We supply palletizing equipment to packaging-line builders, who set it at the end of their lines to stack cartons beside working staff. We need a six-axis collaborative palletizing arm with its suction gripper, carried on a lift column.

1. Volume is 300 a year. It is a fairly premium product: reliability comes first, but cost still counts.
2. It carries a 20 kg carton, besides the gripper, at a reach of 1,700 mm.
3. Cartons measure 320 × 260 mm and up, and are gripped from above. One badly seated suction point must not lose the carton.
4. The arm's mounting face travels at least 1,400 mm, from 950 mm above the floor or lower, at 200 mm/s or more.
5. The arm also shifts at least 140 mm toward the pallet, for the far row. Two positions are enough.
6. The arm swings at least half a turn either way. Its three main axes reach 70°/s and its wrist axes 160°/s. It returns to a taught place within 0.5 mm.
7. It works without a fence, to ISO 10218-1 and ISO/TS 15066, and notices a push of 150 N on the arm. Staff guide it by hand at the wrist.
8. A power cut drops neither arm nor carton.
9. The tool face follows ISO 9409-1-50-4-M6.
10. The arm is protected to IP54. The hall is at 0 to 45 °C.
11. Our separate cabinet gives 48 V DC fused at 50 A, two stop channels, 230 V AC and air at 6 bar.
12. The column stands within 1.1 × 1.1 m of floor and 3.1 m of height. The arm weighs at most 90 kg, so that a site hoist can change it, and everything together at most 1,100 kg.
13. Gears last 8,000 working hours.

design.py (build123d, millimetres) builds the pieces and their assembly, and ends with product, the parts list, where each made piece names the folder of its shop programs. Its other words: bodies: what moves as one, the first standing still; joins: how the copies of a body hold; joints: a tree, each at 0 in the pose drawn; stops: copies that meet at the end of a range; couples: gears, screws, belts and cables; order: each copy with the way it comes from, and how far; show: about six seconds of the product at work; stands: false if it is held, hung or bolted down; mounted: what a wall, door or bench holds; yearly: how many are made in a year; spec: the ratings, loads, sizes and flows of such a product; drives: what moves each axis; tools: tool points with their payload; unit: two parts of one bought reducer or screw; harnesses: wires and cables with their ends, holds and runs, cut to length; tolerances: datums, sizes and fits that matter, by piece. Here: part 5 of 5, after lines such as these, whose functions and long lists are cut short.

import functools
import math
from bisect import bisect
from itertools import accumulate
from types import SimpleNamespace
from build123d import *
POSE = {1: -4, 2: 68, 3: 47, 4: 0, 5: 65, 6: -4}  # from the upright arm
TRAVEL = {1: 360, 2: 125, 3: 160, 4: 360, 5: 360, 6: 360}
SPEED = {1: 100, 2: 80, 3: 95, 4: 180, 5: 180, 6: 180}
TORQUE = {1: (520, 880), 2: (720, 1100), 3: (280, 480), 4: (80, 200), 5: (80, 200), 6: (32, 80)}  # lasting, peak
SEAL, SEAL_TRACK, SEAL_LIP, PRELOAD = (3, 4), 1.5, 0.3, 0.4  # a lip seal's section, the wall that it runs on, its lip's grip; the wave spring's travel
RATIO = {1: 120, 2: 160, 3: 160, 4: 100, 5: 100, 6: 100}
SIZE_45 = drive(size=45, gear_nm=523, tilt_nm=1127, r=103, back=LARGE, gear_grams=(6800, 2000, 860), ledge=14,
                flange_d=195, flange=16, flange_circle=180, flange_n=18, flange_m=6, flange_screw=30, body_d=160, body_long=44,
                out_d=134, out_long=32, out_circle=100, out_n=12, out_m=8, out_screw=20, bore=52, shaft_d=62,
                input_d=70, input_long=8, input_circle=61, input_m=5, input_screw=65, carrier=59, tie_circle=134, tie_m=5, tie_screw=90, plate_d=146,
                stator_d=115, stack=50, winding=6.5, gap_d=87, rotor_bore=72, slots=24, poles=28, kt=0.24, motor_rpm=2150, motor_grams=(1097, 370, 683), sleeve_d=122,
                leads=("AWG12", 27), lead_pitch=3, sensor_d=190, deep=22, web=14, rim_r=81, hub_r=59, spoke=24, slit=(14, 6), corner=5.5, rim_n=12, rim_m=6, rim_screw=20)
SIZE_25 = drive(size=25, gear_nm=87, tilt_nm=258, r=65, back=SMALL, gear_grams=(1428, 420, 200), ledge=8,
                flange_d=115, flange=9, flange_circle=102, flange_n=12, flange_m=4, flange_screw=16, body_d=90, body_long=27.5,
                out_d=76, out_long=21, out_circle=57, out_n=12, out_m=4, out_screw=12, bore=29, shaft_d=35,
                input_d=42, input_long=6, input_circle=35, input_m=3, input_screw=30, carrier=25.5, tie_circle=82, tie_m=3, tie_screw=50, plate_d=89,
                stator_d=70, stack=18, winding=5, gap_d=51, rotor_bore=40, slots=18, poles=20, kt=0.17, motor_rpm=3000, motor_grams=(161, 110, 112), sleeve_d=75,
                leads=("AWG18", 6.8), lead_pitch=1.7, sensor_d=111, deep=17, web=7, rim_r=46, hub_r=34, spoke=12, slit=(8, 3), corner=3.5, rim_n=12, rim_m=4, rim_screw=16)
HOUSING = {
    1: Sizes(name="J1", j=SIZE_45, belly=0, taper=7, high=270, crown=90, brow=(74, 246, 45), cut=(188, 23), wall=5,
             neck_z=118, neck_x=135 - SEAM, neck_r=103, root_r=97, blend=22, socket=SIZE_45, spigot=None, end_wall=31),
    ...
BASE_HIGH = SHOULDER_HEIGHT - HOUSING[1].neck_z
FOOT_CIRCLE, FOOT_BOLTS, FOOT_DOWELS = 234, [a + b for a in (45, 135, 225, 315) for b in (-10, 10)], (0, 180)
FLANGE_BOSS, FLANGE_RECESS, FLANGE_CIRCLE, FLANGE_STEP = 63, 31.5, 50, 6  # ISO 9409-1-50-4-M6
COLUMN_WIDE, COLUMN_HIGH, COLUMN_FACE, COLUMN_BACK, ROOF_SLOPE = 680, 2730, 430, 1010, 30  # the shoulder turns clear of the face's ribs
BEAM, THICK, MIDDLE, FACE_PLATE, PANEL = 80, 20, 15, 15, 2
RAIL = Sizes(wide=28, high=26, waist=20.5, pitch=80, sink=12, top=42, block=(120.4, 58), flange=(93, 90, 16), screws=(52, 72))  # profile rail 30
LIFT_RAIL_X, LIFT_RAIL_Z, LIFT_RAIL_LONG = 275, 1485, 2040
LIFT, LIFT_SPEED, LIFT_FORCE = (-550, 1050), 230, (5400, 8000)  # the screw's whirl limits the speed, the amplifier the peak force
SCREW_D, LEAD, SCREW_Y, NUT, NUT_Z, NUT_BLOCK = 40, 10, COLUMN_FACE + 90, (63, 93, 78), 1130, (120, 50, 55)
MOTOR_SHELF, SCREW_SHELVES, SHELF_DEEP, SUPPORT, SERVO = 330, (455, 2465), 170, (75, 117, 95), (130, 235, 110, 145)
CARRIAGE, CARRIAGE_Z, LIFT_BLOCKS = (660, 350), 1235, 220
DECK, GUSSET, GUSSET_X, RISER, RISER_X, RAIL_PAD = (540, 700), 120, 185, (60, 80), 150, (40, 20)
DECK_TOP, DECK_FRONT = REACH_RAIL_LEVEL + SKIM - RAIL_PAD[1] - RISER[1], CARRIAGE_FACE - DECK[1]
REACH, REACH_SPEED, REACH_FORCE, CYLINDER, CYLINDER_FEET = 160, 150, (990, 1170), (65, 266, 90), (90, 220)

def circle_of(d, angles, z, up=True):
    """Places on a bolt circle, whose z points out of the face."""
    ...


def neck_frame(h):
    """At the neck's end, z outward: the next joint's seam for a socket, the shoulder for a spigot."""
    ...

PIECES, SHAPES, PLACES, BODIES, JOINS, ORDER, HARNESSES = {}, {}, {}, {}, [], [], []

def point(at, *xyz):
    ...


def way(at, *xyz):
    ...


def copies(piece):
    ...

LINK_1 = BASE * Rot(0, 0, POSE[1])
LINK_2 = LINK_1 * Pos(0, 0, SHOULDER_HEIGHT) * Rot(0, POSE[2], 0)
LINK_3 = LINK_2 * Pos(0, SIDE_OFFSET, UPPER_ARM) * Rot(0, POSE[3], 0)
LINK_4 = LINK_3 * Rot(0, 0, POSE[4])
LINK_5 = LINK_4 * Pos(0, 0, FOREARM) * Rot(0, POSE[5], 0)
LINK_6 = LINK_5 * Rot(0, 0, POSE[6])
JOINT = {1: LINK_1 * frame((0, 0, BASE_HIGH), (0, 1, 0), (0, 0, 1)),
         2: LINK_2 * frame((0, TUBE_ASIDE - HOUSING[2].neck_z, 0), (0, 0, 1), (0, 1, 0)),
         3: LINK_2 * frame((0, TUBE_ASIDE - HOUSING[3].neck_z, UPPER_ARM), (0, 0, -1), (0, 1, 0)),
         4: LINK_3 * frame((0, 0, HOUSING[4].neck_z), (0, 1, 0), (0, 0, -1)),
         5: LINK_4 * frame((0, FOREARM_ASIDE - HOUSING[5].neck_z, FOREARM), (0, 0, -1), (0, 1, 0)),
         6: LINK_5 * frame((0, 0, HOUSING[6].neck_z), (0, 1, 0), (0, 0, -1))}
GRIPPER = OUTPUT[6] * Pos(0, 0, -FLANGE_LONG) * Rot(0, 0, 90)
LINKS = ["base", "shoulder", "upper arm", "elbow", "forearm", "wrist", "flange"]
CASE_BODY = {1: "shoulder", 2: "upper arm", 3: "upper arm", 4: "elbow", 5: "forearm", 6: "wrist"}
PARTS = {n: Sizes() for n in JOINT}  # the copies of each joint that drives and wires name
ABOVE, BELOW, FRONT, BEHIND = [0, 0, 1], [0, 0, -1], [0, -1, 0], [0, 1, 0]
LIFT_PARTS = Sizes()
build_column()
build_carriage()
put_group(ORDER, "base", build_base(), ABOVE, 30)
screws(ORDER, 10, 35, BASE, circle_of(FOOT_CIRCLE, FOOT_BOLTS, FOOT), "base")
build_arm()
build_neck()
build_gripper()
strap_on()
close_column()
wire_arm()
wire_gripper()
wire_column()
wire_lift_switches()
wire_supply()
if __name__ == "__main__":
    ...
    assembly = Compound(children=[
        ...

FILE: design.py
        *copies("Lift coupling"),  # Lift coupling
        *copies("Screw support, floating"),  # Screw support, floating
        *copies("Support ring, floating"),  # Support ring, floating
        *copies("Cap screw M10x30, thread lock"),  # Cap screw M10x30, thread lock
        *copies("Lift motor"),  # Lift motor
        *copies("Lift motor shaft"),  # Lift motor shaft
        *copies("Cap screw M8x25, thread lock"),  # Cap screw M8x25, thread lock
        *copies("Set screw M6x16, thread lock"),  # Set screw M6x16, thread lock
        *copies("Face plate"),  # Face plate
        *copies("Face rib"),  # Face rib
        *copies("Top rib"),  # Top rib
        *copies("Sunk screw M8x25, thread lock"),  # Sunk screw M8x25, thread lock
        *copies("Lift rail"),  # Lift rail
        *copies("Lift block"),  # Lift block
        *copies("Stop bracket"),  # Stop bracket
        *copies("Cap screw M10x20, thread lock"),  # Cap screw M10x20, thread lock
        *copies("Stop block"),  # Stop block
        *copies("Cap screw M12x70, thread lock"),  # Cap screw M12x70, thread lock
        *copies("Lift buffer"),  # Lift buffer
        *copies("Cap screw M6x10"),  # Cap screw M6x10
        *copies("Chain end"),  # Chain end
        *copies("Cap screw M6x10, thread lock"),  # Cap screw M6x10, thread lock
        *copies("Supply clip"),  # Supply clip
        *copies("Cap screw M5x8, thread lock"),  # Cap screw M5x8, thread lock
        *copies("Nut shim"),  # Nut shim
        *copies("Carriage plate"),  # Carriage plate
        *copies("Deck"),  # Deck
        *copies("Riser"),  # Riser
        *copies("Riser end"),  # Riser end
        *copies("Rail pad"),  # Rail pad
        *copies("Gusset"),  # Gusset
        *copies("Damper lug"),  # Damper lug
        *copies("Chain guard"),  # Chain guard
        *copies("Cap screw M10x35, thread lock"),  # Cap screw M10x35, thread lock
        *copies("Energy chain, hanging run"),  # Energy chain, hanging run
        *copies("Energy chain, carried run"),  # Energy chain, carried run
        *copies("Hose clip"),  # Hose clip
        *copies("Reach rail"),  # Reach rail
        *copies("Reach block"),  # Reach block
        *copies("Reach cylinder"),  # Reach cylinder
        *copies("Piston rod"),  # Piston rod
        *copies("Cylinder switch"),  # Cylinder switch
        *copies("Cap screw M8x20, thread lock"),  # Cap screw M8x20, thread lock
        *copies("Rod washer"),  # Rod washer
        *copies("Reach damper"),  # Reach damper
        *copies("Thin nut M25"),  # Thin nut M25
        *copies("Exhaust throttle"),  # Exhaust throttle
        *copies("Hose elbow"),  # Hose elbow
        *copies("Arm table"),  # Arm table
        *copies("Yoke"),  # Yoke
        *copies("Conduit post"),  # Conduit post
        *copies("Thin nut M16, thread lock"),  # Thin nut M16, thread lock
        *copies("Dowel 8x20"),  # Dowel 8x20
        *copies("Diamond pin"),  # Diamond pin
        *copies("Conduit clip"),  # Conduit clip
        *copies("Cap screw M4x10, thread lock"),  # Cap screw M4x10, thread lock
        *copies("Base"),  # Base
        *copies("Dowel 3x8"),  # Dowel 3x8
        *copies("Base socket"),  # Base socket
        *copies("Cap screw M3x10, thread lock"),  # Cap screw M3x10, thread lock
        *copies("Cap screw M4x8"),  # Cap screw M4x8
        *copies("J1 housing"),  # J1 housing
        *copies("Reducer housing 45x120"),  # Reducer housing 45x120
        *copies("Reducer output 45x120"),  # Reducer output 45x120
        *copies("Wave generator 45x120"),  # Wave generator 45x120
        *copies("Rotor shaft 45"),  # Rotor shaft 45
        *copies("Motor rotor 45"),  # Motor rotor 45
        *copies("Cap screw M5x65, thread lock"),  # Cap screw M5x65, thread lock
        *copies("Stator sleeve 45"),  # Stator sleeve 45
        *copies("Motor stator 45"),  # Motor stator 45
        *copies("Motor windings 45"),  # Motor windings 45
        *copies("Lead bush large"),  # Lead bush large
        *copies("Bearing 6807 inner ring"),  # Bearing 6807 inner ring
        *copies("Bearing 6807 outer ring"),  # Bearing 6807 outer ring
        *copies("Wave spring large"),  # Wave spring large
        *copies("Bearing plate 45"),  # Bearing plate 45
        *copies("Cap screw M5x90, thread lock"),  # Cap screw M5x90, thread lock
        *copies("Brake body large"),  # Brake body large
        *copies("Brake armature large"),  # Brake armature large
        *copies("Brake disc large"),  # Brake disc large
        *copies("Cap screw M4x40, thread lock"),  # Cap screw M4x40, thread lock
        *copies("Motor encoder ring large"),  # Motor encoder ring large
        *copies("Set screw M2.5x4, thread lock"),  # Set screw M2.5x4, thread lock
        *copies("Cap screw M6x30, thread lock"),  # Cap screw M6x30, thread lock
        *copies("Seam seal 45"),  # Seam seal 45
        *copies("Torque sensor 45"),  # Torque sensor 45
        *copies("Strain gauge"),  # Strain gauge
        *copies("Seam ring 45"),  # Seam ring 45
        *copies("Cable tube 45"),  # Cable tube 45
        *copies("Sensor board pad"),  # Sensor board pad
        *copies("Sensor board"),  # Sensor board
        *copies("Grommet trunk"),  # Grommet trunk
        *copies("Cap screw M2.5x8, thread lock"),  # Cap screw M2.5x8, thread lock
        *copies("Output encoder ring large"),  # Output encoder ring large
        *copies("Encoder housing large"),  # Encoder housing large
        *copies("Bearing 6805 inner ring"),  # Bearing 6805 inner ring
        *copies("Bearing 6805 outer ring"),  # Bearing 6805 outer ring
        *copies("Encoder reader large"),  # Encoder reader large
        *copies("Cap screw M2.5x5, thread lock"),  # Cap screw M2.5x5, thread lock
        *copies("Cap screw M4x65, thread lock"),  # Cap screw M4x65, thread lock
        *copies("Bridge pad large"),  # Bridge pad large
        *copies("Board support"),  # Board support
        *copies("Drive board large"),  # Drive board large
        *copies("Tie post"),  # Tie post
        *copies("Standoff M4x15"),  # Standoff M4x15
        *copies("Cable bracket large"),  # Cable bracket large
        *copies("Standoff M4x10"),  # Standoff M4x10
        *copies("Sunk screw M6x20, thread lock"),  # Sunk screw M6x20, thread lock
        *copies("Base band"),  # Base band
        *copies("J2 housing"),  # J2 housing
        *copies("Reducer housing 45x160"),  # Reducer housing 45x160
        *copies("Reducer output 45x160"),  # Reducer output 45x160
        *copies("Wave generator 45x160"),  # Wave generator 45x160
        *copies("Seam band 45"),  # Seam band 45
        *copies("Upper arm tube"),  # Upper arm tube
        *copies("Sunk screw M5x12, thread lock"),  # Sunk screw M5x12, thread lock
        *copies("J2 collar half"),  # J2 collar half
        *copies("Cap screw M4x12, nylon patch"),  # Cap screw M4x12, nylon patch
        *copies("Cap screw M4x12, thread lock"),  # Cap screw M4x12, thread lock
        *copies("J3 housing"),  # J3 housing
        *copies("Reducer housing 32x160"),  # Reducer housing 32x160
        *copies("Reducer output 32x160"),  # Reducer output 32x160
        *copies("Wave generator 32x160"),  # Wave generator 32x160
        *copies("Rotor shaft 32"),  # Rotor shaft 32
        *copies("Motor rotor 32"),  # Motor rotor 32
        *copies("Stator sleeve 32"),  # Stator sleeve 32
        *copies("Motor stator 32"),  # Motor stator 32
        *copies("Motor windings 32"),  # Motor windings 32
        *copies("Bearing plate 32"),  # Bearing plate 32
        *copies("Brake body elbow"),  # Brake body elbow
        *copies("Brake armature elbow"),  # Brake armature elbow
        *copies("Brake disc elbow"),  # Brake disc elbow
        *copies("Cap screw M4x25, thread lock"),  # Cap screw M4x25, thread lock
        *copies("Cap screw M5x20, thread lock"),  # Cap screw M5x20, thread lock
        *copies("Seam seal 32"),  # Seam seal 32
        *copies("Torque sensor 32"),  # Torque sensor 32
        *copies("Seam ring 32"),  # Seam ring 32
        *copies("Cable tube 32"),  # Cable tube 32
        *copies("Cap screw M6x16, thread lock"),  # Cap screw M6x16, thread lock
        *copies("Grommet wrist"),  # Grommet wrist
        *copies("Encoder housing elbow"),  # Encoder housing elbow
        *copies("Drive board elbow"),  # Drive board elbow
        *copies("J3 collar half"),  # J3 collar half
        *copies("J4 housing"),  # J4 housing
        *copies("Reducer housing 25x100"),  # Reducer housing 25x100
        *copies("Reducer output 25x100"),  # Reducer output 25x100
        *copies("Wave generator 25x100"),  # Wave generator 25x100
        *copies("Rotor shaft 25"),  # Rotor shaft 25
        *copies("Motor rotor 25"),  # Motor rotor 25
        *copies("Cap screw M3x30, thread lock"),  # Cap screw M3x30, thread lock
        *copies("Stator sleeve 25"),  # Stator sleeve 25
        *copies("Motor stator 25"),  # Motor stator 25
        *copies("Motor windings 25"),  # Motor windings 25
        *copies("Lead bush small"),  # Lead bush small
        *copies("Bearing 6804 inner ring"),  # Bearing 6804 inner ring
        *copies("Bearing 6804 outer ring"),  # Bearing 6804 outer ring
        *copies("Wave spring small"),  # Wave spring small
        *copies("Bearing plate 25"),  # Bearing plate 25
        *copies("Cap screw M3x50, thread lock"),  # Cap screw M3x50, thread lock
        *copies("Brake body small"),  # Brake body small
        *copies("Brake armature small"),  # Brake armature small
        *copies("Brake disc small"),  # Brake disc small
        *copies("Cap screw M3x25, thread lock"),  # Cap screw M3x25, thread lock
        *copies("Motor encoder ring small"),  # Motor encoder ring small
        *copies("Cap screw M4x16, thread lock"),  # Cap screw M4x16, thread lock
        *copies("Seam seal 25"),  # Seam seal 25
        *copies("Torque sensor 25"),  # Torque sensor 25
        *copies("Seam ring 25"),  # Seam ring 25
        *copies("Cable tube 25"),  # Cable tube 25
        *copies("Output encoder ring small"),  # Output encoder ring small
        *copies("Encoder housing small"),  # Encoder housing small
        *copies("Bearing 6802 inner ring"),  # Bearing 6802 inner ring
        *copies("Bearing 6802 outer ring"),  # Bearing 6802 outer ring
        *copies("Encoder reader small"),  # Encoder reader small
        *copies("Bridge pad small"),  # Bridge pad small
        *copies("Drive board small"),  # Drive board small
        *copies("Standoff M3x8"),  # Standoff M3x8
        *copies("Cable bracket small"),  # Cable bracket small
        *copies("Standoff M3x20"),  # Standoff M3x20
        *copies("Sunk screw M5x16, thread lock"),  # Sunk screw M5x16, thread lock
        *copies("Seam band 32"),  # Seam band 32
        *copies("Forearm"),  # Forearm
        *copies("Sunk screw M4x16, thread lock"),  # Sunk screw M4x16, thread lock
        *copies("Seam band 25"),  # Seam band 25
        *copies("J5 housing"),  # J5 housing
        *copies("Sunk screw M4x12, thread lock"),  # Sunk screw M4x12, thread lock
        *copies("J5 collar half"),  # J5 collar half
        *copies("J6 housing"),  # J6 housing
        *copies("Reducer housing 20x100"),  # Reducer housing 20x100
        *copies("Reducer output 20x100"),  # Reducer output 20x100
        *copies("Wave generator 20x100"),  # Wave generator 20x100
        *copies("Rotor shaft 20"),  # Rotor shaft 20
        *copies("Motor rotor 20"),  # Motor rotor 20
        *copies("Stator sleeve 20"),  # Stator sleeve 20
        *copies("Motor stator 20"),  # Motor stator 20
        *copies("Motor windings 20"),  # Motor windings 20
        *copies("Bearing plate 20"),  # Bearing plate 20
        *copies("Cap screw M3x45, thread lock"),  # Cap screw M3x45, thread lock
        *copies("Cap screw M3x16, thread lock"),  # Cap screw M3x16, thread lock
        *copies("Seam seal 20"),  # Seam seal 20
        *copies("Torque sensor 20"),  # Torque sensor 20
        *copies("Seam ring 20"),  # Seam ring 20
        *copies("Cable tube 20"),  # Cable tube 20
        *copies("Grommet tool"),  # Grommet tool
        *copies("Drive board wrist"),  # Drive board wrist
        *copies("Tool flange"),  # Tool flange
        *copies("Tool socket"),  # Tool socket
        *copies("Gap pad"),  # Gap pad
        *copies("Tool board"),  # Tool board
        *copies("Cap screw M3x6, thread lock"),  # Cap screw M3x6, thread lock
        *copies("Lamp ring"),  # Lamp ring
        *copies("J1 cap gasket"),  # J1 cap gasket
        *copies("J1 cap"),  # J1 cap
        *copies("Sealing washer M4"),  # Sealing washer M4
        *copies("J2 cap gasket"),  # J2 cap gasket
        *copies("J2 cap"),  # J2 cap
        *copies("J3 cap gasket"),  # J3 cap gasket
        *copies("J3 cap"),  # J3 cap
        *copies("J4 cap gasket"),  # J4 cap gasket
        *copies("J4 cap"),  # J4 cap
        *copies("Sealing washer M3"),  # Sealing washer M3
        *copies("Cap screw M3x8"),  # Cap screw M3x8
        *copies("J5 cap gasket"),  # J5 cap gasket
        *copies("J5 cap"),  # J5 cap
        *copies("J6 cap gasket"),  # J6 cap gasket
        *copies("J6 cap"),  # J6 cap
        *copies("Key mat"),  # Key mat
        *copies("Key board"),  # Key board
        *copies("Keypad screw"),  # Keypad screw
        *copies("Base plug"),  # Base plug
        *copies("Stay collar"),  # Stay collar
        *copies("Stay cap"),  # Stay cap
        *copies("Dowel 6x80"),  # Dowel 6x80
        *copies("Feed-through rotor"),  # Feed-through rotor
        *copies("Feed-through stator"),  # Feed-through stator
        *copies("Dowel 6x12"),  # Dowel 6x12
        *copies("Gripper beam"),  # Gripper beam
        *copies("Valve base"),  # Valve base
        *copies("Solenoid valve"),  # Solenoid valve
        *copies("Valve coil"),  # Valve coil
        *copies("Cap screw M3x20"),  # Cap screw M3x20
        *copies("Vacuum ejector"),  # Vacuum ejector
        *copies("Silencer"),  # Silencer
        *copies("Cap screw M3x20, nylon patch"),  # Cap screw M3x20, nylon patch
        *copies("Vacuum switch"),  # Vacuum switch
        *copies("Switch bezel"),  # Switch bezel
        *copies("Cap screw M6x60, thread lock"),  # Cap screw M6x60, thread lock
        *copies("Suction plate"),  # Suction plate
        *copies("Cup stem"),  # Cup stem
        *copies("Thin nut M10, thread lock"),  # Thin nut M10, thread lock
        *copies("Hose fitting"),  # Hose fitting
        *copies("Cup fitting"),  # Cup fitting
        *copies("Suction cup"),  # Suction cup
        *copies("Nut M6"),  # Nut M6
        *copies("Shoulder strap clip"),  # Shoulder strap clip
        *copies("Shoulder strap"),  # Shoulder strap
        *copies("Tube strap clip"),  # Tube strap clip
        *copies("Tube strap"),  # Tube strap
        *copies("Elbow strap clip"),  # Elbow strap clip
        *copies("Elbow strap"),  # Elbow strap
        *copies("Forearm strap clip"),  # Forearm strap clip
        *copies("Forearm strap"),  # Forearm strap
        *copies("Neck strap clip"),  # Neck strap clip
        *copies("Neck strap"),  # Neck strap
        *copies("Screw guard"),  # Screw guard
        *copies("Lift switch"),  # Lift switch
        *copies("Thin nut M18"),  # Thin nut M18
        *copies("Roof panel"),  # Roof panel
        *copies("Back panel"),  # Back panel

        *copies("Cable gland"),  # Cable gland
        *copies("Thin nut M20"),  # Thin nut M20
        *copies("Back cover"),  # Back cover
        *copies("Lower cover"),  # Lower cover
        *copies("Cover handle"),  # Cover handle
        *copies("Vent cover"),  # Vent cover
        *copies("Upper cover"),  # Upper cover
        *copies("Vent grille"),  # Vent grille
    ])

AXES = {n: way(link, *((0, 1, 0) if n in (2, 3, 5) else (0, 0, 1))) for n, link in enumerate((LINK_1, LINK_2, LINK_3, LINK_4, LINK_5, LINK_6), 1)}


def fit(at, d, size):
    return {"at": point(at), "d": d, "size": size}


def socket_fit(j, at):
    return fit(at * Pos(0, 0, j.rim_z), j.sensor_d, "H9")


def foot_dowels(z):
    return [fit(at, 8, "H7") | {"position": 0.08} for at in circle_of(FOOT_CIRCLE, FOOT_DOWELS, z)]


TOLERANCES = {"Arm table": {"features": foot_dowels(THICK - 6)}, "Base": {"features": [socket_fit(SIZE_45, Pos(0, 0, BASE_HIGH)), *foot_dowels(5)]},
              "Forearm": {"features": [socket_fit(SIZE_25, Pos())]}}
for h in HOUSING.values():
    TOLERANCES[f"{h.name} housing"] = {"features": [fit(Pos(0, 0, h.j.seat + h.j.ledge / 2), h.j.pilot_d, "H9"), fit(Pos(0, 0, SEAL[1] / 2), h.j.seal_d, "H9"),
                                                     *([socket_fit(h.socket, neck_frame(h))] if h.socket else [])]}
    TOLERANCES[f"Torque sensor {h.j.size}"] = {"features": [fit(Pos(0, 0, h.j.rim_z), h.j.rim_d, "h8")]}

product = {
    "name": "Collaborative palletizing robot arm",
    "yearly": 300,
    "pieces": PIECES,
    "bodies": BODIES,
    "joins": JOINS,
    "joints": [{"name": "lift", "type": "slide", "on": "column", "moves": "carriage", "at": [LIFT_RAIL_X, COLUMN_FACE - RAIL.high / 2, CARRIAGE_Z], "axis": ABOVE, "range": list(LIFT)},
               {"name": "lift screw", "type": "hinge", "on": "column", "moves": "lift screw", "at": [0, SCREW_Y, SCREW_SHELVES[0] + MIDDLE], "axis": ABOVE},
               {"name": "reach", "type": "slide", "on": "carriage", "moves": "base", "at": [RISER_X, 0, DECK_TOP + RISER[1] + RAIL.high / 2], "axis": FRONT, "range": [0, REACH]},
               *({"name": f"J{n}", "type": "hinge", "on": LINKS[n - 1], "moves": LINKS[n], "at": point(JOINT[n]), "axis": AXES[n],
                  "range": [-TRAVEL[n] - POSE[n], TRAVEL[n] - POSE[n]]} for n in JOINT),
               *({"name": f"J{n} rotor", "type": "hinge", "on": CASE_BODY[n], "moves": f"J{n} rotor", "at": point(JOINT[n], 0, 0, HOUSING[n].j.plate_seat), "axis": AXES[n]} for n in JOINT),
               ],
    "stops": [{"joint": "lift", "at": LIFT[0], "between": ["Carriage plate-1", "Lift buffer-1"]}, {"joint": "lift", "at": LIFT[1], "between": ["Carriage plate-1", "Lift buffer-3"]},
              {"joint": "reach", "at": 0, "between": ["Yoke-1", "Reach damper-1"]}, {"joint": "reach", "at": REACH, "between": ["Yoke-1", "Reach damper-3"]}],
    "couples": [{"follows": "lift screw", "drive": "lift", "ratio": -360 / LEAD, "between": [LIFT_PARTS.screw, LIFT_PARTS.nut], "unit": True},
                *({"follows": f"J{n} rotor", "drive": f"J{n}", "ratio": RATIO[n] * (1 if CASE_BODY[n] == LINKS[n] else -1),
                   "between": [PARTS[n].generator, PARTS[n].output], "unit": True} for n in JOINT),
                ],
    "drives": [{"joint": "lift", "by": [LIFT_PARTS.case, LIFT_PARTS.shaft], "rated": LIFT_FORCE[0], "peak": LIFT_FORCE[1], "speed": LIFT_SPEED, "brake": True},
               {"joint": "reach", "by": [LIFT_PARTS.barrel, LIFT_PARTS.rod], "rated": REACH_FORCE[0], "peak": REACH_FORCE[1], "speed": REACH_SPEED, "brake": True},
               *({"joint": f"J{n}", "by": [PARTS[n].stator, PARTS[n].rotor], "rated": TORQUE[n][0], "peak": TORQUE[n][1], "speed": SPEED[n], "brake": True} for n in JOINT),
               ],
    "tools": [{"on": "Tool flange-1", "at": point(GRIPPER), "payload_kg": 20}],
    "tolerances": TOLERANCES,
    "harnesses": HARNESSES,
    "order": ORDER,
    "show": [
        {"move": {"J2": -45, "J3": 35, "J5": 10}, "seconds": 1},
        {"move": {"lift": -280, "reach": REACH, "J1": 185, "J6": -150}, "seconds": 2.8},
        {"move": {"lift": -480, "J2": 20, "J3": 30, "J5": -50, "J6": -180}, "seconds": 1.4},
        {"move": {"lift": -260, "J1": 110, "J2": -40, "J3": 20, "J4": 60, "J5": -10, "J6": -30}, "seconds": 1.5},
        {"move": {"lift": 0, "reach": 0, **{f"J{n}": 0 for n in JOINT}}, "seconds": 1.8}],
    "stands": False,
    "mounted": ["Floor plate-1"],
    "spec": {"grams": 79000 + 3000 + 871000,
             "volts": 48, "ip": 54,  # of the arm alone: the column is open, and its motor takes 230 V
             "watts": 3000,  # for seconds; 2300 without end
             "celsius": [0, 45], "mates": [["Tool flange-1", f"PCD {FLANGE_CIRCLE}"]]},
}
